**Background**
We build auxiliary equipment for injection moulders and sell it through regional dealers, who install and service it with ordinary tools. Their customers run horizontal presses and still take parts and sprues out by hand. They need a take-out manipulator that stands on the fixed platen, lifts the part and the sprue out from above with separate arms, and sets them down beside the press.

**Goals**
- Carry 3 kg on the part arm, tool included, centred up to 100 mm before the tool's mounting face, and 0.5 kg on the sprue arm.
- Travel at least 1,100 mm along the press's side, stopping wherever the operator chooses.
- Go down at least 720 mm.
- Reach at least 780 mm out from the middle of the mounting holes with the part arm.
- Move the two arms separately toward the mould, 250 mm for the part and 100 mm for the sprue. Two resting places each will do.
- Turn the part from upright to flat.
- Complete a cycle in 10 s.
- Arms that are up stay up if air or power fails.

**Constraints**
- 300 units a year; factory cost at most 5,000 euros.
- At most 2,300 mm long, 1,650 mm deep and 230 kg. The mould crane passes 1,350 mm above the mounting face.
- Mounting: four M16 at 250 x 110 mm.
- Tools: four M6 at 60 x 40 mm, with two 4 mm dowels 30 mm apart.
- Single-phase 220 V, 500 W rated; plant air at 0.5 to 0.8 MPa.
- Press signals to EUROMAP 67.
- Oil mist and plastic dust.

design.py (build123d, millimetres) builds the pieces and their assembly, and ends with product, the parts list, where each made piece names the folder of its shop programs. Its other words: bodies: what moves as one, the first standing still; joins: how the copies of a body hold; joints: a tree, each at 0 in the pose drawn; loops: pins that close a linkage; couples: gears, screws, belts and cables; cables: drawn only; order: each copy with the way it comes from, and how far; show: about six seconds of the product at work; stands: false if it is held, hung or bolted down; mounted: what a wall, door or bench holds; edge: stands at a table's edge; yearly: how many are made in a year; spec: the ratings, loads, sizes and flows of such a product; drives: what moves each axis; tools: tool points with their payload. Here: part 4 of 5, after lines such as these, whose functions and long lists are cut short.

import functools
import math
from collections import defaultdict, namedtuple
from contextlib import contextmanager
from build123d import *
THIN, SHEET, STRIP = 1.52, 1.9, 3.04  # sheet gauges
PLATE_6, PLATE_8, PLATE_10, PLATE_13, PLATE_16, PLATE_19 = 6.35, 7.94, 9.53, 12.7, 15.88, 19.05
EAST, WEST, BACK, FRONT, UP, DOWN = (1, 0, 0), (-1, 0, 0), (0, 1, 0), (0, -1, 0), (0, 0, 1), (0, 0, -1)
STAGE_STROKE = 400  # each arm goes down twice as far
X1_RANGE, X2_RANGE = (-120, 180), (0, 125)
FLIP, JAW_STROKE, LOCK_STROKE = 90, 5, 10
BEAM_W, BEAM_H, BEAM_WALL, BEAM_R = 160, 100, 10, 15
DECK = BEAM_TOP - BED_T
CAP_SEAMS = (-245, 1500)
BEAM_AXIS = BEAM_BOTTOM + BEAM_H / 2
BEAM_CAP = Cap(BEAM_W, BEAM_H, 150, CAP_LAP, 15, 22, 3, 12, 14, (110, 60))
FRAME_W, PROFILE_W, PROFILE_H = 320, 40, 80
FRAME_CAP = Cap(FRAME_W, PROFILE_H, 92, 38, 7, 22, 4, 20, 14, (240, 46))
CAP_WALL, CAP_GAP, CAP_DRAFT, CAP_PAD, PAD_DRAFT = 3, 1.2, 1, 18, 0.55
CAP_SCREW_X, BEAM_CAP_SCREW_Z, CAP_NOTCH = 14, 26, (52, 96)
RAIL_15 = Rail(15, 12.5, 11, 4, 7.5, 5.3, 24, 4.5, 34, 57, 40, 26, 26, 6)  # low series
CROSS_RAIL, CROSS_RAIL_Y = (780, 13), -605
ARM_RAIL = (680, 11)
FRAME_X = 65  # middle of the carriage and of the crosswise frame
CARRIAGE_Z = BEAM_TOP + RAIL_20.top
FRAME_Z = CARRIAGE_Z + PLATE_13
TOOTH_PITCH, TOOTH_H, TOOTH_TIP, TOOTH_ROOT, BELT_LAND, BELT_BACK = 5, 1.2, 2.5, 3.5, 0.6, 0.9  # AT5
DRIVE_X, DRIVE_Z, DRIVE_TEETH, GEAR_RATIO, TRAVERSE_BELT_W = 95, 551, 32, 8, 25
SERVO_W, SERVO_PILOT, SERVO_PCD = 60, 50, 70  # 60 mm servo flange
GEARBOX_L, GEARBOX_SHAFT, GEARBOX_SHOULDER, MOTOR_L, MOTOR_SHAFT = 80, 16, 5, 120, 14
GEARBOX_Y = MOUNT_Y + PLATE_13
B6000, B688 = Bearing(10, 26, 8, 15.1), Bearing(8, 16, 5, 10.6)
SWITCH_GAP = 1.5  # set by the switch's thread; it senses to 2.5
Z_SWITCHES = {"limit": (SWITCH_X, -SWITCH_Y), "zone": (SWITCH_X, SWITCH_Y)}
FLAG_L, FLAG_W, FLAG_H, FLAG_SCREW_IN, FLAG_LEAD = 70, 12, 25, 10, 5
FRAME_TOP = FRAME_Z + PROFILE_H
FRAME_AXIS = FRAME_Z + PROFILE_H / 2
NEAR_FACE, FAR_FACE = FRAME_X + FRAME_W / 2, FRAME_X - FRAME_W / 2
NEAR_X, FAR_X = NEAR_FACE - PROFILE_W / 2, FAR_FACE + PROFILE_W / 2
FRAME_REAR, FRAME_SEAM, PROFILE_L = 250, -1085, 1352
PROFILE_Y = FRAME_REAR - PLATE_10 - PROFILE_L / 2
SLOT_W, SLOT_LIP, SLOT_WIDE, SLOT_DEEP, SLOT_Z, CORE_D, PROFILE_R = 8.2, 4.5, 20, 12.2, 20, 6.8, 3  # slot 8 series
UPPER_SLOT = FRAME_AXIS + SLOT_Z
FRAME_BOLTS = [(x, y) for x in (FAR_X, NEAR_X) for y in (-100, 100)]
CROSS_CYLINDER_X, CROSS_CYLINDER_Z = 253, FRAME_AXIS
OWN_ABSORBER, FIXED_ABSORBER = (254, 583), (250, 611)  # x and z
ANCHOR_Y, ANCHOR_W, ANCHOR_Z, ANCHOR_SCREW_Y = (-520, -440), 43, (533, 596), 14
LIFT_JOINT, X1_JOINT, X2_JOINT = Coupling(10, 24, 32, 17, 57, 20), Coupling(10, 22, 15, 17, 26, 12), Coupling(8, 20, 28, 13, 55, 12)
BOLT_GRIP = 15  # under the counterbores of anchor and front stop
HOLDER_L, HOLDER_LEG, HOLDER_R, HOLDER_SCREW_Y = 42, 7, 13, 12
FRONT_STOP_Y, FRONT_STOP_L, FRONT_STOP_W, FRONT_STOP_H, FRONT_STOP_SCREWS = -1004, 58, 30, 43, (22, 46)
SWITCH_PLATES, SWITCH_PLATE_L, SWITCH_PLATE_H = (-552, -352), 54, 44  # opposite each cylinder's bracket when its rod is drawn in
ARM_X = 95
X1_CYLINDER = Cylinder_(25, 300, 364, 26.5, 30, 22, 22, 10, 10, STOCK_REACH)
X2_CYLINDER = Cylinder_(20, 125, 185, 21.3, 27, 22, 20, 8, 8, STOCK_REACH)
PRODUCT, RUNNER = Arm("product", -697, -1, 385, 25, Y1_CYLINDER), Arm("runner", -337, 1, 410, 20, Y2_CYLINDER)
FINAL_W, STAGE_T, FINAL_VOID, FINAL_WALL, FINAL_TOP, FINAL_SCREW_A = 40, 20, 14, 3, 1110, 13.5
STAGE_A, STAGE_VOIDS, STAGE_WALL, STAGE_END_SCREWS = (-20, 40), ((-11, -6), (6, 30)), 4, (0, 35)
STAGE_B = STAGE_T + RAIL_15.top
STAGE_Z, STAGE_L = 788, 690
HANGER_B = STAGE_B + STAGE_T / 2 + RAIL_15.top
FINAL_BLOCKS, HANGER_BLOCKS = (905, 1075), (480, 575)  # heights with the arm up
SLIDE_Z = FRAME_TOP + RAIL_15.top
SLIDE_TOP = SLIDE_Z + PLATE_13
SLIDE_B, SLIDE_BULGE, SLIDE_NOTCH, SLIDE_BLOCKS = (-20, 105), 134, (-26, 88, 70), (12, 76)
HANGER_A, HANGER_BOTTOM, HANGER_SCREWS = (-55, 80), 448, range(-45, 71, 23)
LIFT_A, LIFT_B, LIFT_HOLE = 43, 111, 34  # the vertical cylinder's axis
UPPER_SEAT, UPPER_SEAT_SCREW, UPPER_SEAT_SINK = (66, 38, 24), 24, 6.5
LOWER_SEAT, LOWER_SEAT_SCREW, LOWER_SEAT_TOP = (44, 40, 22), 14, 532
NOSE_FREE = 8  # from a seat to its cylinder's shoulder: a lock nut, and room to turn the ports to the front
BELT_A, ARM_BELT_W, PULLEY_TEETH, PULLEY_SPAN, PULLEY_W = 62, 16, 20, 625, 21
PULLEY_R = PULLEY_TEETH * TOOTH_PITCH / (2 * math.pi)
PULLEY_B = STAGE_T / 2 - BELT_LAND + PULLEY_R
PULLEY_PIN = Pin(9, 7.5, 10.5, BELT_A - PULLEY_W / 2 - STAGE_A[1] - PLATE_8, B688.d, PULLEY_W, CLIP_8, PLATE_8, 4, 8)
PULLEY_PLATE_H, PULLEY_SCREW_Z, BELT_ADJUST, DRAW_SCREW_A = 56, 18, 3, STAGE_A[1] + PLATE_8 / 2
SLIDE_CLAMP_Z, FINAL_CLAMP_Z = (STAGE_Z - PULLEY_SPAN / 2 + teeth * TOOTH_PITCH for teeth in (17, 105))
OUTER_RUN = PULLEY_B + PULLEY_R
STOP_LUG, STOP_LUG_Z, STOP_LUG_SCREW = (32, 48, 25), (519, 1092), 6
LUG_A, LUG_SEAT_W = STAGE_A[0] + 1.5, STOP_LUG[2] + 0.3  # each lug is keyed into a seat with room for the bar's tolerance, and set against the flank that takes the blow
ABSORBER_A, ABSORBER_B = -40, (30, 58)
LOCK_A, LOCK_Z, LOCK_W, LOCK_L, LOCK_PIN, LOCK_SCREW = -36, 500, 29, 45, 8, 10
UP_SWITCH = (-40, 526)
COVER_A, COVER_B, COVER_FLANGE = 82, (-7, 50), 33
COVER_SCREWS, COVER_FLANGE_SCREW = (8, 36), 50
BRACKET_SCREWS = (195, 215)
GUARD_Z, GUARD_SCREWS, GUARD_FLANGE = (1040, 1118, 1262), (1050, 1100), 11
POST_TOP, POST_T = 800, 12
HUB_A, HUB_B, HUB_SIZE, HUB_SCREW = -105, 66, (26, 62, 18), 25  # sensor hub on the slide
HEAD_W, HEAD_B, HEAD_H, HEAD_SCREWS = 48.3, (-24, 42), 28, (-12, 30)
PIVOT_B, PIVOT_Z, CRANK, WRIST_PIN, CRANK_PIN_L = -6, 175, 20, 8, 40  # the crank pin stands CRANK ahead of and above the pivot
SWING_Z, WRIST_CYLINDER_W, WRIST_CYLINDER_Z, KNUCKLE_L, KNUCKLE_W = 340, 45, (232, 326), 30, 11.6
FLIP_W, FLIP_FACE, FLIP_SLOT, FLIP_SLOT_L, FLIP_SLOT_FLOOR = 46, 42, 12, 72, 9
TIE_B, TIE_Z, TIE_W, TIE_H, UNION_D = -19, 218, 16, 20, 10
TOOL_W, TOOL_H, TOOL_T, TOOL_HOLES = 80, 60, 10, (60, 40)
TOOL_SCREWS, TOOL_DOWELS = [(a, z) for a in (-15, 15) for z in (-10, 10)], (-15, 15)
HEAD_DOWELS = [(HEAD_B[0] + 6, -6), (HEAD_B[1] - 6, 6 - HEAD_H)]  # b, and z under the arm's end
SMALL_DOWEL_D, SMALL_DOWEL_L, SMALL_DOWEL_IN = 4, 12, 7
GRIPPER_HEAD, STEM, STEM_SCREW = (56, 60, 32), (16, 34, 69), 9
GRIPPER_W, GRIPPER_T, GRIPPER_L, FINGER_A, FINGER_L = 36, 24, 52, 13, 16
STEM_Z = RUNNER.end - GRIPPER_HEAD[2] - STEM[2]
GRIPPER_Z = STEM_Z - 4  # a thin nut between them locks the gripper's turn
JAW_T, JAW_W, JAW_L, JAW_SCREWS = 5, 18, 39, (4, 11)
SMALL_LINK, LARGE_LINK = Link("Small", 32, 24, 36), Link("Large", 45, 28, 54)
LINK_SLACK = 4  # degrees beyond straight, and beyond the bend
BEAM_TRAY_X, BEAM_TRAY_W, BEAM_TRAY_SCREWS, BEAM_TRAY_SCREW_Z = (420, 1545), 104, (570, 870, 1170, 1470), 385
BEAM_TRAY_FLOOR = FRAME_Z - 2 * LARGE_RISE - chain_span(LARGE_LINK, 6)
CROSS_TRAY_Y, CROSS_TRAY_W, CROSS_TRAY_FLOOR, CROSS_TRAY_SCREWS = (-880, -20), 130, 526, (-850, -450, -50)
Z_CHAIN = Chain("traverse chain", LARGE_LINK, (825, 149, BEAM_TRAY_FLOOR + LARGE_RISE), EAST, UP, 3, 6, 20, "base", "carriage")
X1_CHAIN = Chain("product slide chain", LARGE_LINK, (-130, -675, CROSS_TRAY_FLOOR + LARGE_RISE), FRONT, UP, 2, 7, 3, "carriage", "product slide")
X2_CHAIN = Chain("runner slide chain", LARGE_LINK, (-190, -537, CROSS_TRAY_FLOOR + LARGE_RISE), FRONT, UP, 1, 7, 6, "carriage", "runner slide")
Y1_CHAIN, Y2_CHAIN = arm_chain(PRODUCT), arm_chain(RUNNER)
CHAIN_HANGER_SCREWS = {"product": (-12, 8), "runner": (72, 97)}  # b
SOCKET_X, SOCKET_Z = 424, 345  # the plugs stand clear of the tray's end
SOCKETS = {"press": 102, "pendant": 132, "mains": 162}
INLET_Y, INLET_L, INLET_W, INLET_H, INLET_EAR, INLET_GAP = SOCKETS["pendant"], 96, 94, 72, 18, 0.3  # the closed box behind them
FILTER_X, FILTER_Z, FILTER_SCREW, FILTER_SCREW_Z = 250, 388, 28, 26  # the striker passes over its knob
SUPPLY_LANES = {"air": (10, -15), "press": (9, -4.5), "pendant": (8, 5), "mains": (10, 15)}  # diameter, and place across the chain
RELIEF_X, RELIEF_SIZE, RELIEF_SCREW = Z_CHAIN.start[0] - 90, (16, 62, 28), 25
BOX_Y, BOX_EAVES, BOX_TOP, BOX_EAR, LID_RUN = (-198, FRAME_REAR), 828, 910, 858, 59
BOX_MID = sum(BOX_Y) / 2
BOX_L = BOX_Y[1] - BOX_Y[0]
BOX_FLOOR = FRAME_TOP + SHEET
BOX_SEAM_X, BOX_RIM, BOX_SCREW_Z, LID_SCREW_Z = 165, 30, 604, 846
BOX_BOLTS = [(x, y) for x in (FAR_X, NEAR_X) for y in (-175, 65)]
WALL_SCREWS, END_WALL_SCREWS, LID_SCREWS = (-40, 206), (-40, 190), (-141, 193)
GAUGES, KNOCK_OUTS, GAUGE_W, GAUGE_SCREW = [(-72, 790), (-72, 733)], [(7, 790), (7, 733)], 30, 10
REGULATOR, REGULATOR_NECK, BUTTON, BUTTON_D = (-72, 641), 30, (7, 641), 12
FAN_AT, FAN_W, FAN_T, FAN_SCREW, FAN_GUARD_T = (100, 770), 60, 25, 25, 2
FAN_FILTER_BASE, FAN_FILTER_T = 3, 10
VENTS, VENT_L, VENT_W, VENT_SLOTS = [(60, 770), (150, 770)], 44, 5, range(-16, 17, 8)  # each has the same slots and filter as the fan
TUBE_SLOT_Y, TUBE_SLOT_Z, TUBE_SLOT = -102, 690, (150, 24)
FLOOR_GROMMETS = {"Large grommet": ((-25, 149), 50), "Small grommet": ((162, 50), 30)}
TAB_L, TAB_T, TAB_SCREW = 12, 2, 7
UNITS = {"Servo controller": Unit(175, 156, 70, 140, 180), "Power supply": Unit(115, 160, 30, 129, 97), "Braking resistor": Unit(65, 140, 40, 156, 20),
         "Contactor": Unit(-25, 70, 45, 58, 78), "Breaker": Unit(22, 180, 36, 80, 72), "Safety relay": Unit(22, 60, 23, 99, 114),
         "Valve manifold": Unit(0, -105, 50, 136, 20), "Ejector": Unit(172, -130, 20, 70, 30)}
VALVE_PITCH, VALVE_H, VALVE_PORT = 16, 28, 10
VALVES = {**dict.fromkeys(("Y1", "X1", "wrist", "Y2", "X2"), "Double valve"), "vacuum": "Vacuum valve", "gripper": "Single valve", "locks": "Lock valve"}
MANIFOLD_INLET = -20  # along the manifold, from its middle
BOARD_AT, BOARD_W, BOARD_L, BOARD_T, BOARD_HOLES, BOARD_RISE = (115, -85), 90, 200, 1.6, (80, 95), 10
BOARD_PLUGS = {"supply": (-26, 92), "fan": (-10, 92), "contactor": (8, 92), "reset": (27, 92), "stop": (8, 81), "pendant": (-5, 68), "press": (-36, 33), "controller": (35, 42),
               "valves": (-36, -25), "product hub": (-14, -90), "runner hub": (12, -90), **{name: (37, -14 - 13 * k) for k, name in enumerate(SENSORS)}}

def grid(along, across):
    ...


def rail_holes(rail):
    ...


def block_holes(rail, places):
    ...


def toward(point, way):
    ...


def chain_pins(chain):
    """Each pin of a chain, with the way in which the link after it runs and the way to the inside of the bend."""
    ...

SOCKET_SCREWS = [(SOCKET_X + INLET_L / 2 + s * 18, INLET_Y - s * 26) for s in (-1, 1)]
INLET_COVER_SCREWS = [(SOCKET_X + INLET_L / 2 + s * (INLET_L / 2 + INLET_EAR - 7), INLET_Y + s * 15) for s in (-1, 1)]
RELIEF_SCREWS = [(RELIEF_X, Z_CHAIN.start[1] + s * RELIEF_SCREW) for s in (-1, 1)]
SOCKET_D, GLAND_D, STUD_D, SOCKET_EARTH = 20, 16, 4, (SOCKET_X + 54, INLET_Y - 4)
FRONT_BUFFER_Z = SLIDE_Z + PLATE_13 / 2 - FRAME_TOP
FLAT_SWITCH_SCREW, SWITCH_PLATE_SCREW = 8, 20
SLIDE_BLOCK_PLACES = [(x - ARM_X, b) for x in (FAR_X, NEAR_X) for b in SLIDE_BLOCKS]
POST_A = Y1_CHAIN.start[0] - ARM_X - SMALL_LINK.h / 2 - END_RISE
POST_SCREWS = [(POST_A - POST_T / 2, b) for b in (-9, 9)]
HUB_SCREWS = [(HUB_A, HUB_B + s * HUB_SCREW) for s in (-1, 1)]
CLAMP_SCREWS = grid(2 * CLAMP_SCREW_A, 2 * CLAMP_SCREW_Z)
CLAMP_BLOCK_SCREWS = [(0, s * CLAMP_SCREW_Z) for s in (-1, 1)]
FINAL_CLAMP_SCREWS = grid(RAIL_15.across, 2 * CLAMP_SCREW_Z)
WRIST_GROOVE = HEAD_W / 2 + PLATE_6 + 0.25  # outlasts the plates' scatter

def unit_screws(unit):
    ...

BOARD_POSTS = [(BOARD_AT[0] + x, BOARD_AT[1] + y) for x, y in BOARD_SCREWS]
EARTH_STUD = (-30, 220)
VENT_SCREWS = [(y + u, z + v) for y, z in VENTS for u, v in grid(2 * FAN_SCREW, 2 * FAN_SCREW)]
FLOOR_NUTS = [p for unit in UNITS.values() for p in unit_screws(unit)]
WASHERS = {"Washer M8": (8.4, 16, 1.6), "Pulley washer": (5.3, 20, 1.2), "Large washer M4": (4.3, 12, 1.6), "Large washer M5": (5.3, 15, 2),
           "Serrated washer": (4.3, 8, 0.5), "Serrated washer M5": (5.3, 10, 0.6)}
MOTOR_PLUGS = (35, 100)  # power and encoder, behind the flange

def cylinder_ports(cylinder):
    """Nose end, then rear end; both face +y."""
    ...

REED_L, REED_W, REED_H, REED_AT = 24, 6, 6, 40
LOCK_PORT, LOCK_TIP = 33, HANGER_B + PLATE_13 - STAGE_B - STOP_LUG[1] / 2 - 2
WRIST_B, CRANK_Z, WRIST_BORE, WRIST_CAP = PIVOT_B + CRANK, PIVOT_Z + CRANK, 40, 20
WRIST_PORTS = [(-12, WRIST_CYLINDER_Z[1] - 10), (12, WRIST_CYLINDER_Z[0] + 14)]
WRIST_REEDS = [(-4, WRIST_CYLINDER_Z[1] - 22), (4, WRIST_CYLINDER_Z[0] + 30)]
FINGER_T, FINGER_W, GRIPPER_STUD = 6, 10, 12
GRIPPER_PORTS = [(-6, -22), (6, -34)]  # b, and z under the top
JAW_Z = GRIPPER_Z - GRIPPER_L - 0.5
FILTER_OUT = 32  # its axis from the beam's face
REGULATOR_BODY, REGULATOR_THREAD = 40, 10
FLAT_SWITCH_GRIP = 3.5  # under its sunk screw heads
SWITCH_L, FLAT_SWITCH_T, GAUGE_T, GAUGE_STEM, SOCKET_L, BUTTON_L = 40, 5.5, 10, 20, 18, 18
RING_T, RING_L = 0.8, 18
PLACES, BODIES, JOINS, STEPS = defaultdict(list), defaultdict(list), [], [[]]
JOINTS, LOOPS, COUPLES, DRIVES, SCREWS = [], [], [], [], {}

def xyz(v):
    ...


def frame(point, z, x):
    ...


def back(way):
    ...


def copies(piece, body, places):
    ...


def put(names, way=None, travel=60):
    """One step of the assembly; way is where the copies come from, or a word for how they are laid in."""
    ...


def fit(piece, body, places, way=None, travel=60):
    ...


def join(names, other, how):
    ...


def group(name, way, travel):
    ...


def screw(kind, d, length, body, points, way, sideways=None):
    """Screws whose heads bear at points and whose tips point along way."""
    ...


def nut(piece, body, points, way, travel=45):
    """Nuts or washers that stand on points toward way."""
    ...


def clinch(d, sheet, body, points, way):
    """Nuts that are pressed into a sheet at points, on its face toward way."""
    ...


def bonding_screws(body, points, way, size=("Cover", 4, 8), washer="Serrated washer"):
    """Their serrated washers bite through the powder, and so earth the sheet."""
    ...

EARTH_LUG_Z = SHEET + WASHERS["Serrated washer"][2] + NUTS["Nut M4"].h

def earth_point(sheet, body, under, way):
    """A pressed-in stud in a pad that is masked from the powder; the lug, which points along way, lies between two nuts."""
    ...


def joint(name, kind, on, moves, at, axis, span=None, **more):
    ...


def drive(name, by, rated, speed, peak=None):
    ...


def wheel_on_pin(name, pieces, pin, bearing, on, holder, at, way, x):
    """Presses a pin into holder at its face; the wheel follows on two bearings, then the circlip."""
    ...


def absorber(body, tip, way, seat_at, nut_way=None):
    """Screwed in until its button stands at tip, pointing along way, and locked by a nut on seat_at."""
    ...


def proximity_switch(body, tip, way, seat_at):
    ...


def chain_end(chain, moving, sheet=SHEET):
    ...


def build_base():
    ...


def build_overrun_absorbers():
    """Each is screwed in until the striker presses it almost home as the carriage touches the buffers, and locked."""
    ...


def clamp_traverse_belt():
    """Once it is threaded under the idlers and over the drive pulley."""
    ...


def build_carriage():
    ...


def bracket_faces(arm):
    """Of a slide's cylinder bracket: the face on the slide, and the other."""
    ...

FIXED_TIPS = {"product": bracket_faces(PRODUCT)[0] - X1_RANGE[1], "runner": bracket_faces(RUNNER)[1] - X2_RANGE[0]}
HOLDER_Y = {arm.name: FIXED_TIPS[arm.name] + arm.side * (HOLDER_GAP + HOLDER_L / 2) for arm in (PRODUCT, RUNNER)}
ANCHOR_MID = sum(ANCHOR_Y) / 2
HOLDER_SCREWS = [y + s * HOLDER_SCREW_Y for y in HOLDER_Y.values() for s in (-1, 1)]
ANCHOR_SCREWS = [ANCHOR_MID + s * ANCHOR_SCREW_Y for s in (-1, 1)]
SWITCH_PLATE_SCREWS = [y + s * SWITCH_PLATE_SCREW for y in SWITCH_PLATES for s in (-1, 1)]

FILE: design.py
def build_frame():
    body = "carriage"
    for x, face, out in ((FAR_X, FAR_FACE, WEST), (NEAR_X, NEAR_FACE, EAST)):
        upper = [(5, y) for y in CROSS_TRAY_SCREWS] if x == FAR_X else [(5, y) for y in HOLDER_SCREWS + SWITCH_PLATE_SCREWS] + [(6, y) for y in ANCHOR_SCREWS]
        nuts = [(d, (face, y, UPPER_SLOT), out) for d, y in upper] + [(4, (face, FRAME_SEAM - CAP_SCREW_X, FRAME_AXIS + s * SLOT_Z), out) for s in (-1, 1)]
        nuts += [(8, (x, y, FRAME_Z), DOWN) for u, y in FRAME_BOLTS if u == x] + [(5, (x, y, FRAME_TOP), UP) for u, y in BOX_BOLTS if u == x]
        nuts += [(6, (x, FRONT_STOP_Y - y, FRAME_TOP), UP) for y in FRONT_STOP_SCREWS if x == FAR_X]
        with group(f"profile at {x:g}", UP, 60):
            fit("Cross profile", body, [(x, PROFILE_Y, FRAME_AXIS)])
            loose = [copies(f"Slot nut M{d}", body, [frame(Vector(p) - Vector(way) * SLOT_LIP, way, BACK)])[0] for d, p, way in nuts]
            put(loose + copies("Nut strip", body, [(x, CROSS_RAIL_Y, FRAME_TOP - SLOT_LIP)]), FRONT, PROFILE_L)
            fit("Cross rail", body, [frame((x, CROSS_RAIL_Y, FRAME_TOP), UP, BACK)], UP)
            screw("Cap", RAIL_15.screw, 16, body, [(x, CROSS_RAIL_Y + y, FRAME_TOP + RAIL_15.h - RAIL_15.sink) for y in rail_holes(CROSS_RAIL)], DOWN)
            for arm in (RUNNER, PRODUCT):
                fit("Guide block", f"{arm.name} slide", [frame((x, arm.y + arm.side * b, FRAME_TOP), UP, BACK) for b in SLIDE_BLOCKS], FRONT, CROSS_RAIL[0] + 30)
    nut("Washer M8", body, [(x, y, CARRIAGE_Z) for x, y in FRAME_BOLTS], DOWN, 10)
    screw("Cap", 8, 25, body, [(x, y, CARRIAGE_Z - WASHERS["Washer M8"][2]) for x, y in FRAME_BOLTS], UP)
    for s in (-1, 1):
        y = PROFILE_Y + s * PROFILE_L / 2
        fit("Frame end", body, [Location((FRAME_X, y, FRAME_AXIS), (0, 0, 90 - 90 * s))], (0, s, 0))
        screw("Countersunk", 8, 30, body, [(FRAME_X + x, y + s * PLATE_10, FRAME_AXIS + z) for x, z in grid(FRAME_W - PROFILE_W, 2 * SLOT_Z)], (0, -s, 0))
    fit("Front stop", body, [(FAR_X, FRONT_STOP_Y, FRAME_TOP)], UP)
    screw("Cap", 6, 25, body, [(FAR_X, FRONT_STOP_Y - y, FRAME_TOP + BOLT_GRIP) for y in FRONT_STOP_SCREWS], DOWN)
    nut("Buffer", body, [(FAR_X, FRONT_STOP_Y, FRAME_TOP + FRONT_BUFFER_Z)], BACK, 15)
    fit("Anchor", body, [(NEAR_FACE, ANCHOR_MID, UPPER_SLOT)], EAST)
    screw("Cap", 6, 25, body, [(NEAR_FACE + BOLT_GRIP, y, UPPER_SLOT) for y in ANCHOR_SCREWS], WEST)
    fit("Absorber holder", body, [(NEAR_FACE, y, UPPER_SLOT) for y in HOLDER_Y.values()], EAST)
    screw("Button", 5, 16, body, [(NEAR_FACE + HOLDER_LEG, y, UPPER_SLOT) for y in HOLDER_SCREWS], WEST)
    fit("Switch plate", body, [(NEAR_FACE, y, UPPER_SLOT) for y in SWITCH_PLATES], EAST)
    screw("Button", 5, 12, body, [(NEAR_FACE + STRIP, y, UPPER_SLOT) for y in SWITCH_PLATE_SCREWS], WEST)
    fit("Flat switch", body, [(NEAR_FACE + STRIP, y, UPPER_SLOT) for y in SWITCH_PLATES], EAST)
    screw("Button", 3, 8, body, [(NEAR_FACE + STRIP + FLAT_SWITCH_GRIP, y + s * FLAT_SWITCH_SCREW, UPPER_SLOT) for y in SWITCH_PLATES for s in (-1, 1)], WEST)
    fit("Cross tray", body, [(FAR_FACE, 0, CROSS_TRAY_FLOOR)], WEST)
    screw("Button", 5, 12, body, [(FAR_FACE - SHEET, y, UPPER_SLOT) for y in CROSS_TRAY_SCREWS], EAST)


def on_arm(arm, a, b, z):
    return Vector(ARM_X + a, arm.y + arm.side * b, z)


LIFT_SEATS = {"product": SLIDE_TOP + UPPER_SEAT[2], "runner": LOWER_SEAT_TOP}


def lift_cylinder_place(arm):
    return frame(on_arm(arm, LIFT_A, LIFT_B, LIFT_SEATS[arm.name] + NOSE_FREE), DOWN, FRONT)


def cross_cylinder_place(arm):
    y = bracket_faces(arm)[arm is RUNNER]
    return frame((CROSS_CYLINDER_X, y, CROSS_CYLINDER_Z), (0, -arm.side, 0), (-arm.side, 0, 0))


def port_places(place, cylinder):
    return [(place * Location(p)).position for p in cylinder_ports(cylinder)]


def build_arm(arm, number, slide_chain, arm_chain, lift_force):
    slide, middle, final, lock = (f"{arm.name} {part}" for part in ("slide", "middle stage", "final stage", "lock pin"))
    Name, axis = arm.name.capitalize(), f"Y{number}"
    at = functools.partial(on_arm, arm)
    out, inward = (0, arm.side, 0), (0, -arm.side, 0)
    over = lambda a, b, z: Location(at(a, b, z), (90 - 90 * arm.side, 0, 0))  # turned over for the product arm
    about = lambda a, b, z: Location(at(a, b, z), (0, 0, 90 - 90 * arm.side))  # turned about for it
    outer_face, foot, head = HANGER_B + PLATE_13, STAGE_Z - STAGE_L / 2, STAGE_Z + STAGE_L / 2
    pulleys, inner_face = [], STAGE_T / 2 - arm.t
    plate_screws = lambda s: [at(STAGE_A[1] + PLATE_8, STAGE_B, STAGE_Z + s * PULLEY_SPAN / 2 + t * PULLEY_SCREW_Z) for t in (-1, 1)]
    with group(f"{arm.name} arm", UP, 400):
        fit("Middle stage", middle, [at(0, STAGE_B, STAGE_Z)])
        for s, blocks, body in ((-1, FINAL_BLOCKS, final), (1, HANGER_BLOCKS, slide)):
            way, b = (0, s * arm.side, 0), STAGE_B + s * STAGE_T / 2
            fit("Arm rail", middle, [frame(at(0, b, STAGE_Z), way, UP)], way)
            screw("Cap", RAIL_15.screw, 16, middle, [at(0, b + s * (RAIL_15.h - RAIL_15.sink), STAGE_Z + z) for z in rail_holes(ARM_RAIL)], back(way))
            fit("Guide block", body, [frame(at(0, b, z), way, UP) for z in blocks], (0, 0, -s), 280)
        with group(f"{arm.name} final stage with its clamp", inward, 40):
            fit(f"{Name} final stage", final, [at(0, inner_face + arm.t / 2, arm.end)])
            clamp = fit("Final clamp", final, [over(BELT_A, STAGE_T / 2, FINAL_CLAMP_Z)], out)[0]
            screw("Cap", 4, arm.t + 5, final, [at(a, inner_face, FINAL_CLAMP_Z + z) for a, z in FINAL_CLAMP_SCREWS], out)
            fit("Chain guard", final, [at(FINAL_W / 2, 0, FINAL_TOP)], UP, 60)
            fit("Guard strap", final, [at(FINAL_W / 2 + SHEET, 0, FINAL_TOP)], EAST)
            screw("Cover", 4, 16, final, [at(FINAL_W / 2 + SHEET + PLATE_6, 0, z) for z in GUARD_SCREWS], WEST)
            chain_end(arm_chain, True, SHEET + PLATE_6)
        screw("Cap", 4, arm.t + 5, final, [at(a, inner_face, z) for a, z in block_holes(RAIL_15, [(0, z) for z in FINAL_BLOCKS])], out)
        for end, s in (("lower", -1), ("upper", 1)):
            z, name = STAGE_Z + s * PULLEY_SPAN / 2, f"{arm.name} {end} pulley"
            with group(f"{name} on its plate", EAST, 40):
                plate = fit("Pulley plate", middle, [over(STAGE_A[1], PULLEY_B, z)])[0]
                pulleys.append(wheel_on_pin(name, ("Arm pulley", "Pulley pin", "Circlip 8", 688), PULLEY_PIN, B688, middle, plate, at(STAGE_A[1] + PLATE_8, PULLEY_B, z), EAST, BACK))
            if end == "lower":
                screw("Button", 4, 16, middle, plate_screws(s), WEST)
            joint(name, "hinge", middle, name, at(BELT_A, PULLEY_B, z), (arm.side, 0, 0))
        belt = fit("Arm belt", middle, [at(BELT_A, PULLEY_B, STAGE_Z)], "threaded")[0]  # it runs round with its two clamps; drawn standing on the middle stage
        screw("Button", 4, 16, middle, plate_screws(1), WEST)  # the upper plate stays free until the belt has passed the pulleys' flanges
        belt_back = PULLEY_B - PULLEY_R - BELT_BACK
        fit("Back plate", final, [at(BELT_A, belt_back - STRIP / 2, FINAL_CLAMP_Z)], inward)
        screw("Cap", 4, 12, final, [at(BELT_A + a, belt_back - STRIP, FINAL_CLAMP_Z + z) for a, z in CLAMP_SCREWS], out)
        with group(f"{arm.name} hanger", out, 40):
            fit("Hanger", slide, [at(0, HANGER_B + PLATE_13 / 2, SLIDE_Z)])
            fit("Clamp block", slide, [about(BELT_A, HANGER_B, SLIDE_CLAMP_Z)], inward)
            screw("Cap", 4, 20, slide, [at(BELT_A + a, outer_face, SLIDE_CLAMP_Z + z) for a, z in CLAMP_BLOCK_SCREWS], inward)
            if arm is RUNNER:
                fit("Lower seat", slide, [at(LIFT_A, LIFT_B, LOWER_SEAT_TOP)], out)
                screw("Cap", 6, 20, slide, [at(LIFT_A + s * LOWER_SEAT_SCREW, HANGER_B, LOWER_SEAT_TOP - LOWER_SEAT[2] / 2) for s in (-1, 1)], out)
        screw("Cap", 4, 18, slide, [at(a, outer_face, z) for a, z in block_holes(RAIL_15, [(0, z) for z in HANGER_BLOCKS])], inward)
        toothed = copies("Toothed plate", slide, [Location(at(BELT_A, OUTER_RUN - BELT_LAND, SLIDE_CLAMP_Z), (0, 0, 90 + 90 * arm.side))])
        STEPS[-1].append({"put": toothed, "path": [xyz(Vector(inward) * 3), [45, 0, 0]]})
        screw("Cap", 4, 55, slide, [at(BELT_A + a, outer_face, SLIDE_CLAMP_Z + z) for a, z in CLAMP_SCREWS], inward)
        with group(f"{arm.name} stage end with its joint", DOWN, 90):
            fit("Lower stage end", middle, [over(0, 0, foot - PLATE_13 / 2)])
            fit("Floating joint", middle, [at(LIFT_A, LIFT_B, foot)], UP, 25)
            nut("Rod nut", middle, [at(LIFT_A, LIFT_B, foot - PLATE_13)], DOWN, 15)
        fit("Upper stage end", middle, [over(0, 0, head + PLATE_13 / 2)], UP, 140)
        for z, s in ((foot, -1), (head, 1)):
            screw("Cap", 5, 20, middle, [at(a, STAGE_B, z + s * PLATE_13) for a in STAGE_END_SCREWS], (0, 0, -s))
            screw("Cap", 4, 22, middle, [at(DRAW_SCREW_A, STAGE_B, z + s * PLATE_13)], (0, 0, -s))
        fit("Stop lug", middle, [at(LUG_A, STAGE_B, z) for z in STOP_LUG_Z], WEST)
        screw("Cap", 5, 40, middle, [at(LUG_A - STOP_LUG[0], STAGE_B, z + s * STOP_LUG_SCREW) for z in STOP_LUG_Z for s in (-1, 1)], EAST)
        ends = (foot - PLATE_13 / 2, head + PLATE_13 / 2)
        fit("Arm cover", middle, [over(0, 0, STAGE_Z)], (1, -arm.side, 0), 90)
        screw("Button", 4, 8, middle, [at(COVER_A + THIN, b, z) for b in COVER_SCREWS for z in ends], WEST)
        screw("Button", 4, 8, middle, [at(COVER_FLANGE_SCREW, COVER_B[0], z) for z in ends], out)
        fit("Slide plate", slide, [over(0, 0, SLIDE_Z + PLATE_13 / 2)], out, 140)
        screw("Cap", 6, 25, slide, [at(a, HANGER_B + PLATE_13 / 2, SLIDE_TOP) for a in HANGER_SCREWS], DOWN)
        absorber(slide, at(ABSORBER_A, ABSORBER_B[0], STOP_LUG_Z[0] + STOP_LUG[2] / 2), DOWN, at(ABSORBER_A, ABSORBER_B[0], SLIDE_TOP))
        fit("Shock absorber", slide, [at(ABSORBER_A, ABSORBER_B[1], STOP_LUG_Z[1] - STOP_LUG[2] / 2 - STAGE_STROKE)], UP, 60)
        nut("Absorber nut", slide, [at(ABSORBER_A, ABSORBER_B[1], SLIDE_TOP)], UP, 65)
        proximity_switch(slide, at(UP_SWITCH[0], STAGE_B + STOP_LUG[1] / 2 + SWITCH_GAP, UP_SWITCH[1]), inward, at(UP_SWITCH[0], outer_face, UP_SWITCH[1]))
        place = [over(LOCK_A, outer_face, LOCK_Z)]
        catch = put(copies("Lock cylinder", slide, place) + copies("Lock pin", lock, place), out)
        screw("Cap", 4, 55, slide, [at(LOCK_A + s * LOCK_SCREW, outer_face + LOCK_L, LOCK_Z + s * LOCK_SCREW) for s in (-1, 1)], inward)
        fit("Small elbow", slide, [frame(at(LOCK_A - LOCK_W / 2, outer_face + LOCK_PORT, LOCK_Z), WEST, UP)], WEST, 10)
        if arm is PRODUCT:
            fit("Upper seat", slide, [at(LIFT_A, LIFT_B, SLIDE_TOP)], UP)
            screw("Cap", 6, 30, slide, [at(LIFT_A + s * UPPER_SEAT_SCREW, LIFT_B, SLIDE_TOP + UPPER_SEAT[2] - UPPER_SEAT_SINK) for s in (-1, 1)], DOWN)
        with group(f"{axis} cylinder", UP, 190):
            lift = put(copies(f"{axis} cylinder", slide, [lift_cylinder_place(arm)]) + copies(f"{axis} piston rod", middle, [lift_cylinder_place(arm)]))
            fit("Large nose nut" if arm is PRODUCT else "Nose nut", slide, [at(LIFT_A, LIFT_B, LIFT_SEATS[arm.name])], DOWN, arm.cylinder.reach + 25)
            fit("Rod nut", middle, [at(LIFT_A, LIFT_B, foot + LIFT_JOINT.length)], DOWN, 25)
        nut("Straight fitting", slide, port_places(lift_cylinder_place(arm), arm.cylinder), WEST, 10)
    screw("Cap", 4, 18, slide, [at(a, b, SLIDE_TOP) for a, b in block_holes(RAIL_15, SLIDE_BLOCK_PLACES)], DOWN)
    fit("Chain post", slide, [at(POST_A, 0, SLIDE_TOP)], UP)
    screw("Cap", 5, 22, slide, [at(a, b, SLIDE_Z) for a, b in POST_SCREWS], UP)
    fit("Chain cheeks", slide, [at(POST_A - POST_T, 0, SLIDE_TOP)], WEST, 30)
    fit("Sensor hub", slide, [at(HUB_A, HUB_B, SLIDE_TOP)], UP)
    screw("Cap", 4, 25, slide, [at(a, b, SLIDE_TOP + HUB_SIZE[2]) for a, b in HUB_SCREWS], DOWN)
    fit(f"{Name} chain hanger", slide, [(FAR_FACE, arm.y, SLIDE_Z)], WEST)
    screw("Button", 4, 10, slide, [at(FAR_FACE - STRIP - ARM_X, b, SLIDE_Z + PLATE_13 / 2) for b in CHAIN_HANGER_SCREWS[arm.name]], EAST)
    chain_end(slide_chain, True, STRIP)

    joint(axis, "slide", slide, middle, at(0, HANGER_B, SLIDE_Z), DOWN, (0, STAGE_STROKE))
    joint(final, "slide", middle, final, at(0, STAGE_T / 2, FINAL_CLAMP_Z), DOWN, (0, STAGE_STROKE))
    joint(lock, "slide", slide, lock, at(LOCK_A, outer_face, LOCK_Z), inward, (0, LOCK_STROKE))
    turn, lower, upper = 360 / (PULLEY_TEETH * TOOTH_PITCH), f"{arm.name} lower pulley", f"{arm.name} upper pulley"
    COUPLES.append({"follows": lower, "drive": axis, "ratio": turn, "between": [pulleys[0], toothed[0]], "belt": belt})
    COUPLES.append({"follows": upper, "drive": lower, "ratio": 1, "between": pulleys[::-1], "belt": belt})
    COUPLES.append({"follows": final, "drive": upper, "ratio": 1 / turn, "between": [clamp, pulleys[1]], "belt": belt})
    drive(axis, lift, lift_force, 600)  # the rod side at 0.49 MPa
    drive(lock, catch, 50, 100)  # its spring has the pin out at 0.33 MPa, and the arms sink only below 0.29; at 0.49 the air holds it back with 74 N


def build_cross_drive(arm, number, cylinder, coupling, span, out_by, force):
    """The cylinder rides on the slide, and a floating joint ties its rod to the anchor."""
    slide, axis, (y0, y1) = f"{arm.name} slide", f"X{number}", bracket_faces(arm)
    out, inward, place = (0, arm.side, 0), (0, -arm.side, 0), cross_cylinder_place(arm)
    anchor_face, nut_face = ANCHOR_Y[arm is RUNNER], (y1, y0)[arm is RUNNER]
    joint_seat = anchor_face + (coupling.length if arm is PRODUCT else 0)
    nut(f"{axis} floating joint", "carriage", [(CROSS_CYLINDER_X, joint_seat, CROSS_CYLINDER_Z)], out, 40)
    fit("Cylinder bracket", slide, [(NEAR_FACE, (y0 + y1) / 2, FRAME_TOP)], EAST, 90)
    screw("Cap", 5, 18, slide, [(x, y1, SLIDE_Z + PLATE_13 / 2) for x in BRACKET_SCREWS], FRONT)
    nut("Nose nut", slide, [(CROSS_CYLINDER_X, nut_face, CROSS_CYLINDER_Z)], inward, 15)
    with group(f"{axis} cylinder", out, 250):
        ram = put(copies(f"{axis} cylinder", slide, [place]) + copies(f"{axis} piston rod", "carriage", [place * Location((0, 0, out_by))])
                  + copies(f"{axis} reed switch", slide, [place * Location((0, 0, -REED_AT))]))
        fit("Rod nut" if cylinder.thread == 10 else "Thin nut M8", "carriage", [toward((CROSS_CYLINDER_X, joint_seat + arm.side * coupling.length, CROSS_CYLINDER_Z), out)], inward, 25)
    for port, way in zip(port_places(place, cylinder), CROSS_ELBOWS[arm.name]):
        fit("Elbow", slide, [frame(port, DOWN, way)], DOWN, 10)
    tip = anchor_face + (span[0] if arm is PRODUCT else span[1])
    absorber(slide, (OWN_ABSORBER[0], tip, OWN_ABSORBER[1]), inward, (OWN_ABSORBER[0], y0 + y1 - nut_face, OWN_ABSORBER[1]))
    absorber("carriage", (FIXED_ABSORBER[0], FIXED_TIPS[arm.name], FIXED_ABSORBER[1]), inward, (FIXED_ABSORBER[0], HOLDER_Y[arm.name] + arm.side * HOLDER_L / 2, FIXED_ABSORBER[1]))
    joint(axis, "slide", "carriage", slide, (NEAR_X, arm.y, SLIDE_Z), FRONT, span)
    drive(axis, ram[:2], force, 400)


CROSS_ELBOWS = {"product": (FRONT, BACK), "runner": (EAST, FRONT)}


def on_wrist(x, b, z):
    return Location(on_arm(PRODUCT, -x, b, z), (0, 0, 180))


def build_wrist():
    final, at = "product final stage", functools.partial(on_arm, PRODUCT)
    outside = HEAD_W / 2 + PLATE_6
    with group("wrist", DOWN, 60):
        head = fit("Wrist head", final, [on_wrist(0, 0, PRODUCT.end)])[0]
        for s in (-1, 1):
            dowel, diamond = (at(s * (HEAD_W / 2 - SMALL_DOWEL_IN), b, PRODUCT.end + z) for b, z in HEAD_DOWELS)
            join(nut("Dowel 4x12", final, [dowel], (s, 0, 0), 10), head, "press")
            join(fit("Diamond pin", final, [frame(diamond, (s, 0, 0), dowel - diamond)], (s, 0, 0), 10), head, "press")  # its lands stand square to the line to the dowel
        fit("Wrist side", final, [on_wrist(outside - PLATE_6 / 2, PIVOT_B, PIVOT_Z)], WEST)
        side = fit("Wrist side", final, [on_wrist(PLATE_6 / 2 - outside, PIVOT_B, PIVOT_Z)], EAST)[0]
        fit("Wrist tie", final, [on_wrist(0, TIE_B, TIE_Z)], BACK)
        for s in (-1, 1):
            screw("Cap", 5, 16, final, [at(s * outside, b, z) for b, z in [(b, PRODUCT.end - HEAD_H / 2) for b in HEAD_SCREWS] + [(TIE_B, TIE_Z)]], (-s, 0, 0))
        nut("Vacuum union", final, [at(0, TIE_B, TIE_Z + TIE_H / 2)], UP, 30)
    screw("Cap", 5, 30, final, [at(s * FINAL_SCREW_A, 0, PRODUCT.end - HEAD_H + 10) for s in (-1, 1)], UP)
    with group("flip linkage", FRONT, 90):
        block = fit("Flip block", "flip block", [on_wrist(0, PIVOT_B, PIVOT_Z)])[0]
        for s in (-1, 1):
            join(nut("Bush", "flip block", [at(s * FLIP_W / 2, PIVOT_B, PIVOT_Z)], (s, 0, 0), 15), block, "press")
        join(nut("Dowel 4x12", "flip block", [at(a, PIVOT_B + FLIP_FACE - SMALL_DOWEL_IN, PIVOT_Z) for a in TOOL_DOWELS], FRONT, 10), block, "press")
        with group("wrist cylinder", UP, 40):
            ram = put(copies("Wrist cylinder", "wrist cylinder", [on_wrist(0, WRIST_B, SWING_Z)]) + copies("Wrist piston rod", "wrist rod", [on_wrist(0, WRIST_B, CRANK_Z + KNUCKLE_L)])
                      + copies("Wrist reed switch", "wrist cylinder", [on_wrist(x, WRIST_B - WRIST_CYLINDER_W / 2, z) for x, z in WRIST_REEDS]))
            fit("Rod eye", "wrist rod", [on_wrist(0, WRIST_B, CRANK_Z)], DOWN, 15)
        join(fit("Dowel 8x40", "flip block", [toward(at(-CRANK_PIN_L / 2, WRIST_B, CRANK_Z), EAST)], EAST, 50), block, "press")
    pins = [(PIVOT_B, PIVOT_Z), (WRIST_B, SWING_Z)]
    join(fit("Wrist pin", final, [toward(at(0, b, z), EAST) for b, z in pins], EAST, 70), side, "press")
    for s in (-1, 1):
        nut("Circlip 8", final, [at(s * WRIST_GROOVE, b, z) for b, z in pins], (s, 0, 0), 10)
    fit("Small elbow", "wrist cylinder", [frame(at(-x, WRIST_B - WRIST_CYLINDER_W / 2, z), BACK, UP) for x, z in WRIST_PORTS], BACK, 10)
    fit("Tool plate", "flip block", [on_wrist(0, PIVOT_B + FLIP_FACE, PIVOT_Z)], FRONT)
    screw("Cap", 5, 12, "flip block", [at(a, PIVOT_B + FLIP_FACE + TOOL_T - 5.5, PIVOT_Z + z) for a, z in TOOL_SCREWS], BACK)
    # The piston's own two ends give 0 and 90 degrees.
    joint("C", "hinge", final, "flip block", at(0, PIVOT_B, PIVOT_Z), EAST, (0, FLIP))
    joint("wrist cylinder", "hinge", final, "wrist cylinder", at(0, WRIST_B, SWING_Z), EAST)
    joint("wrist rod", "slide", "wrist cylinder", "wrist rod", at(0, WRIST_B, CRANK_Z), DOWN, (0, 2 * CRANK))
    LOOPS.append({"between": ["wrist rod", "flip block"], "at": xyz(at(0, WRIST_B, CRANK_Z)), "axis": xyz(EAST)})
    drive("C", ram[:2], 11.2, 200)  # 560 N on a lever of 20 mm at either end


def build_gripper():
    final, at = "runner final stage", functools.partial(on_arm, RUNNER)
    with group("gripper", DOWN, 40):
        fit("Gripper head", final, [at(0, 0, RUNNER.end)])
        fit("Gripper stem", final, [at(0, 0, STEM_Z)], DOWN)
        screw("Cap", 5, 30, final, [at(0, s * STEM_SCREW, RUNNER.end - 14) for s in (-1, 1)], DOWN)
    screw("Cap", 5, 30, final, [at(s * FINAL_SCREW_A, 0, RUNNER.end - GRIPPER_HEAD[2] + 14) for s in (-1, 1)], UP)
    sides = {"near jaw": 1, "far jaw": -1}
    places = {name: Location(at(s * (FINGER_A - FINGER_T / 2), 0, JAW_Z), (0, 0, 90 - 90 * s)) for name, s in sides.items()}
    with group("gripper with its nut", DOWN, 20):
        unit = put(copies("Gripper", final, [at(0, 0, GRIPPER_Z)]) + [copies("Gripper finger", name, [place])[0] for name, place in places.items()]
                   + copies("Gripper switch", final, [at(0, -GRIPPER_T / 2, GRIPPER_Z - GRIPPER_L / 2)]))
        nut("Thin nut M8", final, [at(0, 0, GRIPPER_Z)], UP, 15)
    for (name, s), finger in zip(sides.items(), unit[1:]):
        fit("Jaw", name, [places[name]], DOWN, 25)
        screw("Cap", 3, 10, name, [at(s * (FINGER_A + FINGER_T / 2), 0, JAW_Z - z) for z in JAW_SCREWS], (-s, 0, 0))
        joint(name, "slide", final, name, at(s * FINGER_A, 0, JAW_Z), (-s, 0, 0), (0, JAW_STROKE))
        drive(name, [unit[0], finger], 40, 50)  # one piston moves both fingers together; a drive for each
    fit("Small elbow", final, [frame(at(GRIPPER_W / 2, b, GRIPPER_Z + z), EAST, UP) for b, z in GRIPPER_PORTS], EAST, 10)

def valve_y(name):
    return UNITS["Valve manifold"].y + (list(VALVES).index(name) - (len(VALVES) - 1) / 2) * VALVE_PITCH


AIR_INLET = Vector(UNITS["Valve manifold"].x + UNITS["Valve manifold"].w / 2, UNITS["Valve manifold"].y + MANIFOLD_INLET, BOX_FLOOR + UNITS["Valve manifold"].h / 2)


def build_box():
    body, origin, inner = "carriage", (FRAME_X, BOX_MID, FRAME_TOP), NEAR_FACE - SHEET
    with group("box floor", UP, 60):
        floor = fit("Box floor", body, [origin])[0]
        clinch(4, floor, body, [(x, y, FRAME_TOP) for x, y in FLOOR_NUTS], DOWN)
        clinch(3, floor, body, [(x, y, FRAME_TOP) for x, y in BOARD_POSTS], DOWN)
        for s in (-1, 1):
            clinch(4, floor, body, [(FRAME_X + s * (FRAME_W / 2 - 2 * SHEET), y, BOX_SCREW_Z) for y in WALL_SCREWS], (-s, 0, 0))
            clinch(4, floor, body, [(x, BOX_MID + s * (BOX_L / 2 - 2 * SHEET), BOX_SCREW_Z) for x in END_WALL_SCREWS], (0, -s, 0))
        earth_point(floor, body, (*EARTH_STUD, FRAME_TOP), FRONT)
    bonding_screws(body, [(x, y, BOX_FLOOR) for x, y in BOX_BOLTS], DOWN, ("Button", 5, 12), "Serrated washer M5")
    for name, ((x, y), d) in FLOOR_GROMMETS.items():
        fit(name, body, [(x, y, FRAME_TOP)], UP, 10)
    for name, unit in UNITS.items():
        names = copies(name, body, [(unit.x, unit.y, BOX_FLOOR)])
        if name == "Valve manifold":
            names += [copies(piece, body, [(unit.x, valve_y(valve), BOX_FLOOR + unit.h)])[0] for valve, piece in VALVES.items()]
        put(names, UP)
        screw("Button", 4, 6, body, [(x, y, BOX_FLOOR + TAB_T) for x, y in unit_screws(unit)], DOWN)
    STEPS[-1].append({"put": copies("Check valve", body, [frame(AIR_INLET, EAST, UP)]), "path": [[35, 0, 0], [0, 0, 200]]})
    fit("Standoff", body, [(x, y, BOX_FLOOR) for x, y in BOARD_POSTS], UP, 10)
    fit("IO board", body, [(*BOARD_AT, BOX_FLOOR + BOARD_RISE)], UP)
    screw("Button", 3, 6, body, [(x, y, BOX_FLOOR + BOARD_RISE + BOARD_T) for x, y in BOARD_POSTS], DOWN)
    with group("box shell", WEST, 280):
        clinch(4, fit("Box shell", body, [origin])[0], body, [(FAR_FACE + SHEET, y, z) for y, z in [(y, LID_SCREW_Z) for y in LID_SCREWS] + VENT_SCREWS], EAST)
        fit("Fan filter", body, [frame((FAR_FACE, y, z), WEST, BACK) for y, z in VENTS], WEST, 20)
        screw("Cover", 4, 8, body, [(FAR_FACE - FAN_FILTER_BASE, y, z) for y, z in VENT_SCREWS], EAST)
        fan = [frame((FAN_AT[0], BOX_Y[1] - SHEET - FAN_T, FAN_AT[1]), BACK, EAST)]  # it blows inward, past its struts
        put(copies("Fan frame", body, fan) + copies("Fan rotor", body, fan), FRONT)  # the rotor is drawn at rest on its frame's body
        corners = lambda y: [(FAN_AT[0] + x, y, FAN_AT[1] + z) for x, z in grid(2 * FAN_SCREW, 2 * FAN_SCREW)]
        fit("Fan guard", body, [frame(fan[0].position, FRONT, EAST)], FRONT, 20)
        fit("Fan filter", body, [frame((FAN_AT[0], BOX_Y[1], FAN_AT[1]), BACK, EAST)], BACK, 20)
        screw("Cover", 4, 40, body, corners(BOX_Y[1] + FAN_FILTER_BASE), FRONT)
        nut("Lock nut M4", body, corners(BOX_Y[1] - SHEET - FAN_T - FAN_GUARD_T), FRONT, 15)
        fit("Slot grommet", body, [frame((FAR_FACE, TUBE_SLOT_Y, TUBE_SLOT_Z), EAST, BACK)], WEST, 10)
    with group("box panel", UP, 320):
        clinch(4, fit("Box panel", body, [origin])[0], body, [(inner, y, LID_SCREW_Z) for y in LID_SCREWS], WEST)
        for piece, (y, z) in zip(("Pressure switch", "Vacuum switch"), GAUGES):
            fit(piece, body, [frame((NEAR_FACE, y, z), EAST, BACK)], EAST, 30)
            screw("Button", 3, 8, body, [(inner, y + s * GAUGE_SCREW, z + s * GAUGE_SCREW) for s in (-1, 1)], EAST)
        regulator = [frame((inner, *REGULATOR), EAST, BACK)]
        put(copies("Regulator", body, regulator) + copies("Regulator knob", body, regulator), WEST, 40)
        join(["Regulator knob-1"], "Regulator-1", "press")  # it turns with the regulator's spindle; drawn as set
        nut("Regulator nut", body, [(NEAR_FACE, *REGULATOR)], EAST)
        nut("Reset button", body, [(NEAR_FACE, *BUTTON)], EAST, 25)
        nut("Button nut", body, [(inner, *BUTTON)], WEST, 20)
    for s, x in ((-1, FAR_FACE), (1, NEAR_FACE)):
        bonding_screws(body, [(x, y, BOX_SCREW_Z) for y in WALL_SCREWS], (-s, 0, 0))
        bonding_screws(body, [(u, BOX_Y[s > 0], BOX_SCREW_Z) for u in END_WALL_SCREWS], (0, -s, 0))
    fit("Box lid", body, [(FRAME_X, BOX_MID, BOX_TOP)], UP, 100)
    for s, x in ((-1, FAR_FACE), (1, NEAR_FACE)):
        bonding_screws(body, [(x + s * THIN, y, LID_SCREW_Z) for y in LID_SCREWS], (-s, 0, 0))


def build_supply():
    rear = BEAM_W / 2
    fit("Beam tray", "base", [(0, rear, BEAM_TRAY_FLOOR)], BACK)
    bonding_screws("base", [(x, rear + SHEET, BEAM_TRAY_SCREW_Z) for x in BEAM_TRAY_SCREWS], FRONT, ("Button", 5, 12), "Serrated washer M5")
    inlet, walls = (SOCKET_X, INLET_Y, BEAM_TRAY_FLOOR), lambda x: [(SOCKET_X + x, y, SOCKET_Z) for y in SOCKETS.values()]
    with group("sockets", UP, 120):
        plate = fit("Socket plate", "base", [inlet])[0]
        clinch(4, plate, "base", [(x, y, BEAM_TRAY_FLOOR + SHEET) for x, y in SOCKET_SCREWS], UP)
        clinch(4, plate, "base", [(x, y, BEAM_TRAY_FLOOR + INLET_H - SHEET) for x, y in INLET_COVER_SCREWS], DOWN)
        earth_point(plate, "base", (*SOCKET_EARTH, BEAM_TRAY_FLOOR), BACK)
        for name, at in zip(SOCKETS, walls(0)):
            nut(f"{name.capitalize()} socket", "base", [at], WEST, 25)
        nut("Socket nut", "base", walls(SHEET), EAST, 20)
        nut("Cable gland", "base", walls(INLET_L), EAST, 12)
        nut("Gland nut", "base", walls(INLET_L - SHEET), WEST, 12)
    bonding_screws("base", [(x, y, BEAM_TRAY_FLOOR - SHEET) for x, y in SOCKET_SCREWS], UP)
    fit("Socket cover", "base", [inlet], UP, 120)
    bonding_screws("base", [(x, y, BEAM_TRAY_FLOOR + INLET_H + SHEET) for x, y in INLET_COVER_SCREWS], DOWN)
    fit("Cable clamp", "base", [(RELIEF_X, Z_CHAIN.start[1], BEAM_TRAY_FLOOR)], UP)
    screw("Button", 4, 8, "base", [(x, y, BEAM_TRAY_FLOOR - SHEET) for x, y in RELIEF_SCREWS], UP)
    fit("Filter regulator", "base", [(FILTER_X, rear, FILTER_Z)], BACK)
    screw("Button", 5, 12, "base", [(FILTER_X + s * FILTER_SCREW, rear + 2, FILTER_Z + FILTER_SCREW_Z) for s in (-1, 1)], FRONT)


def hinge_angle(chain, k, rolled=0):
    """Of the chain's hinge k, once its bend has rolled on by so many links."""
    first = chain.before + rolled
    return 180 / chain.bend * max(min(k + 1, first + chain.bend) - max(k, first), 0)


def build_chain(chain):
    pins, size, before = chain_pins(chain), chain.link.name, chain.fixed
    axis = Vector(chain.heading).cross(Vector(chain.inward))
    chain_end(chain, False, POST_T + THIN if chain.link is SMALL_LINK else SHEET)
    for k, (at, way, inward) in enumerate(pins[:-1]):
        name = f"{chain.name} {k + 1}"
        fit(f"{size} chain link", name, [frame(at, inward, way)], "opened")
        joint(name, "hinge", before, name, at, axis, (-hinge_angle(chain, k) - (LINK_SLACK if k else LINK_SLACK / 2), 180 / chain.bend + LINK_SLACK - hinge_angle(chain, k)), limp=True)
        before = name
    LOOPS.append({"between": [before, chain.moving], "at": xyz(pins[-1][0]), "axis": xyz(axis)})


def build_caps():
    wall = CAP_GAP + CAP_WALL - CAP_SCREW_X * math.tan(math.radians(CAP_DRAFT)) + 0.03
    caps = [("Beam cap", "base", BEAM_CAP, BEAM_CAP_SCREW_Z, (x, 0, BEAM_AXIS), way) for x, way in zip(CAP_SEAMS, (WEST, EAST))]
    for piece, body, cap, z, at, way in caps + [("Frame cap", "carriage", FRAME_CAP, SLOT_Z, (FRAME_X, FRAME_SEAM, FRAME_AXIS), FRONT)]:
        place, across = frame(at, UP, way), Vector(UP).cross(Vector(way))
        fit(piece, body, [place], way, cap.lap + 10)
        for s in (-1, 1):
            screw("Cover", 4, 12, body, [(place * Location((CAP_SCREW_X, s * (cap.w / 2 + wall), t * z))).position for t in (-1, 1)], across * -s)


build_base()
build_carriage()
clamp_traverse_belt()
build_frame()
build_overrun_absorbers()
build_arm(PRODUCT, 1, X1_CHAIN, Y1_CHAIN, 339)
build_arm(RUNNER, 2, X2_CHAIN, Y2_CHAIN, 202)
build_cross_drive(PRODUCT, 1, X1_CYLINDER, X1_JOINT, X1_RANGE, -X1_RANGE[0], 200)
build_cross_drive(RUNNER, 2, X2_CYLINDER, X2_JOINT, X2_RANGE, X2_RANGE[1], 129)
build_wrist()
build_gripper()
build_box()
build_supply()
for chain in (Z_CHAIN, X1_CHAIN, X2_CHAIN, Y1_CHAIN, Y2_CHAIN):
    build_chain(chain)
build_caps()


# ================================================================ cables and air tubes
# Mains, 220 V, 10 A: socket in its closed box, gland, 3 x 2.5 mm2 through the traverse chain, breaker. From there 3 x 1.5 mm2 to the 24 V supply, and through the contactor
#     to the servo drive. The earth core has a stud of its own in the socket box, and one in the control box's floor; serrated washers bond tray, beam, frame, walls and lid.
# Servo bus, from the drive, 2.8 A and 8.4 A peak: 4 x 0.75 mm2 to the motor, 2 x 1.5 mm2 to the braking resistor. Encoder, 5 V from the drive: 4 x 0.25 mm2.
#     The level traverse needs no holding brake. Without power, or at a limit flag, the drive's dynamic brake shorts the motor through its resistors.
#     A carriage that passes a limit flag at speed is stopped by the overrun absorber, with or without that brake.
# 24 V, 4.5 A, from the supply: the controller's logic, and behind a 2 A fuse the I/O board, which feeds
#     13 valve coils of 1 W and two relays for the press, each by a transistor; the lock valve; the safety relay; the fan; the switches on beam, frame and box,
#     each by its own lead and plug; the switches of each arm, by one cable to the hub on its slide; the pendant, by 12 x 0.25 mm2.
# Stop: two channels run through the pendant's button, the press's stop and the press's gate to the safety relay, which drops the contactor and the valves' 24 V.
#     The servo brakes, the five 5/3 valves close and so hold their cylinders, the locks shoot, and vacuum and gripper keep their load. The valves have hand overrides.
#     It latches: only the reset button starts again, and only if the contactor's mirror contact has closed. Two more contacts of the pendant's button stop the press.
# Press, EUROMAP 67 signals on 24 x 0.14 mm2: both stops and the gate, two channels each; six inputs for mould, ejector and mode; the permits to close and to eject.
#     The permit to close also passes relays that the switches work directly: both arms up, or the carriage in the outer zone.
# Switches report both limits and the outer zone on the beam, both ends of each slide, arm up, both ends of the wrist, grip, vacuum and air; the descent is timed.
# Air, 0.49 MPa: lockable shut-off and filter, 10 mm tube through the traverse chain, regulator, check valve, valve island; 6 mm to cylinders and vacuum, 4 mm to wrist,
#     gripper and locks. The vacuum valve's second port is plugged. The lock valve is fed ahead of the check valve: when the air fades the locks shoot while the lift
#     cylinders are still full, and the pressure switch has ended the cycle at 0.42 MPa.
# Cores, plugs and the tubes' bores are not drawn: each line is one cable that ends on its unit
CABLES, TUBE, CORD, CABLE_BEND = [], "white plastic", "black rubber", 3.3  # bends in diameters
_, NEXT = None, ...  # in a route: as the point before, as the point after


def lane(chain, across, up):
    """A line's way through a chain, from the mouth of its fixed end to the mouth of its moving end."""
    pins, tail = chain_pins(chain), chain.link.pitch + 6
    side = Vector(chain.inward).cross(Vector(chain.heading)) * across
    marks = [(chain.fixed, -tail, (Vector(chain.start), Vector(chain.heading), Vector(chain.inward)))]
    marks += [(f"{chain.name} {k + 1}", chain.link.pitch / 2, pin) for k, pin in enumerate(pins[:-1])] + [(chain.moving, tail, pins[-1])]
    return [[body, xyz(at + way * along + inward * up + side), xyz(way)] for body, along, (at, way, inward) in marks]


def bent(body, corners, d):
    """Straight runs between corners, with a bend in each."""
    points = [list(corners[0])]
    for corner in corners[1:]:
        points.append([old if new is _ else new for old, new in zip(points[-1], corner)])
    for k in reversed(range(len(points) - 1)):
        points[k] = [after if here is NEXT else here for here, after in zip(points[k], points[k + 1])]
    points = [Vector(p) for p in points]
    ways = [(b - a).normalized() for a, b in zip(points, points[1:])]
    marks = [(points[0], ways[0])]
    for p, u, v in zip(points[1:], ways, ways[1:]):
        lead = CABLE_BEND * d * math.tan(math.radians(u.get_angle(v)) / 2)
        marks += [(p - u * lead, u), (p + v * lead, v)]
    return [[body, xyz(p), xyz(way)] for p, way in marks + [(points[-1], ways[-1])]]


def cable(d, finish, body, *route, ends_on=None):
    through, corners = [], []
    for item in route:
        if isinstance(item, list):
            through += bent(body, corners + [item[0][1]], d)[:-1] + item[:-1]
            body, corners = item[-1][0], [item[-1][1]]
        else:
            corners.append(tuple(item))
    through += bent(body, corners, d)
    for mark in through[-2:]:
        mark[0] = ends_on or body
    CABLES.append({"d": d, "finish": finish, "through": through})


def top(name, x=0, y=0):
    unit = UNITS[name]
    return unit.x + x, unit.y + y, BOX_FLOOR + unit.h


def plug(name, x=0, y=0):
    return BOARD_AT[0] + BOARD_PLUGS[name][0] + x, BOARD_AT[1] + BOARD_PLUGS[name][1] + y, BOX_FLOOR + BOARD_RISE + BOARD_T + 1


def over_to(end, height):
    return (_, _, height), (*end[:2], _), end


def wire_supply():
    (gx, gy), air_x = FLOOR_GROMMETS["Large grommet"][0], NEAR_FACE - 30
    behind, bundled = SOCKET_X + INLET_L + 60, RELIEF_X - 40
    socket = lambda name: (SOCKET_X + SOCKET_L, SOCKETS[name], SOCKET_Z)
    inlet = ((_, _, 730), (air_x, 25, _), (_, _, REGULATOR[1]), (_, REGULATOR[0] + REGULATOR_BODY / 2, _))
    lines = {"air": ("blue plastic", (FILTER_X + 26, BEAM_W / 2 + FILTER_OUT, FILTER_Z), inlet), "press": (CORD, socket("press"), over_to(plug("press"), 760)),
             "pendant": (CORD, socket("pendant"), over_to(plug("pendant"), 775)), "mains": (CORD, socket("mains"), over_to(top("Breaker", 0, 32), 730))}
    for name, (d, across) in SUPPLY_LANES.items():
        finish, start, end = lines[name]
        cable(d, finish, "base", start, (behind, _, _), (bundled, NEXT, NEXT), lane(Z_CHAIN, across, 0), (gx, _, _), *end)
    lug = (SOCKET_EARTH[0], SOCKET_EARTH[1] + RING_L, BEAM_TRAY_FLOOR + EARTH_LUG_Z + 2.6)
    cable(3, "green plastic", "base", (SOCKET_X + SOCKET_L, SOCKETS["mains"], SOCKET_Z - 6.6), (lug[0] - 21, _, _), (_, _, lug[2]), (lug[0], _, _), lug)
    for (name, (x, y)), s in zip(Z_SWITCHES.items(), (-1, 1)):
        cable(3, CORD, "carriage", (x, y, DECK + FLAG_H + SWITCH_GAP + SWITCH_L), (_, _, 560 + 3 * s), (gx + 12 * s, gy, _), *over_to(plug(name), 712 + 3 * s))
    (gx, gy), controller = FLOOR_GROMMETS["Small grommet"][0], UNITS["Servo controller"]
    for d, behind, x, z in ((7, MOTOR_PLUGS[0], 4, 650), (6, MOTOR_PLUGS[1], -4, 690)):
        cable(d, CORD, "carriage", (DRIVE_X + SERVO_W / 2 + 14, GEARBOX_Y + GEARBOX_L + behind, DRIVE_Z), (gx + 11 - x / 2, _, _), (gx + x, gy + 4, DRIVE_Z + x), (_, _, z), (_, controller.y - controller.l / 2, _))
    for name, y, s in zip(("X1", "X2"), SWITCH_PLATES, (-1, 1)):
        cable(3, CORD, "carriage", (NEAR_FACE + STRIP + FLAT_SWITCH_T / 2, y, UPPER_SLOT - 9), (_, _, 520 + 2 * s), (_, -150 + 2 * s, _), (_, _, FRAME_Z - 9),
              (gx + 3 * s, _, _), (_, _, 568), (_, gy - 6, _), *over_to(plug(name), 640 + 2 * s))
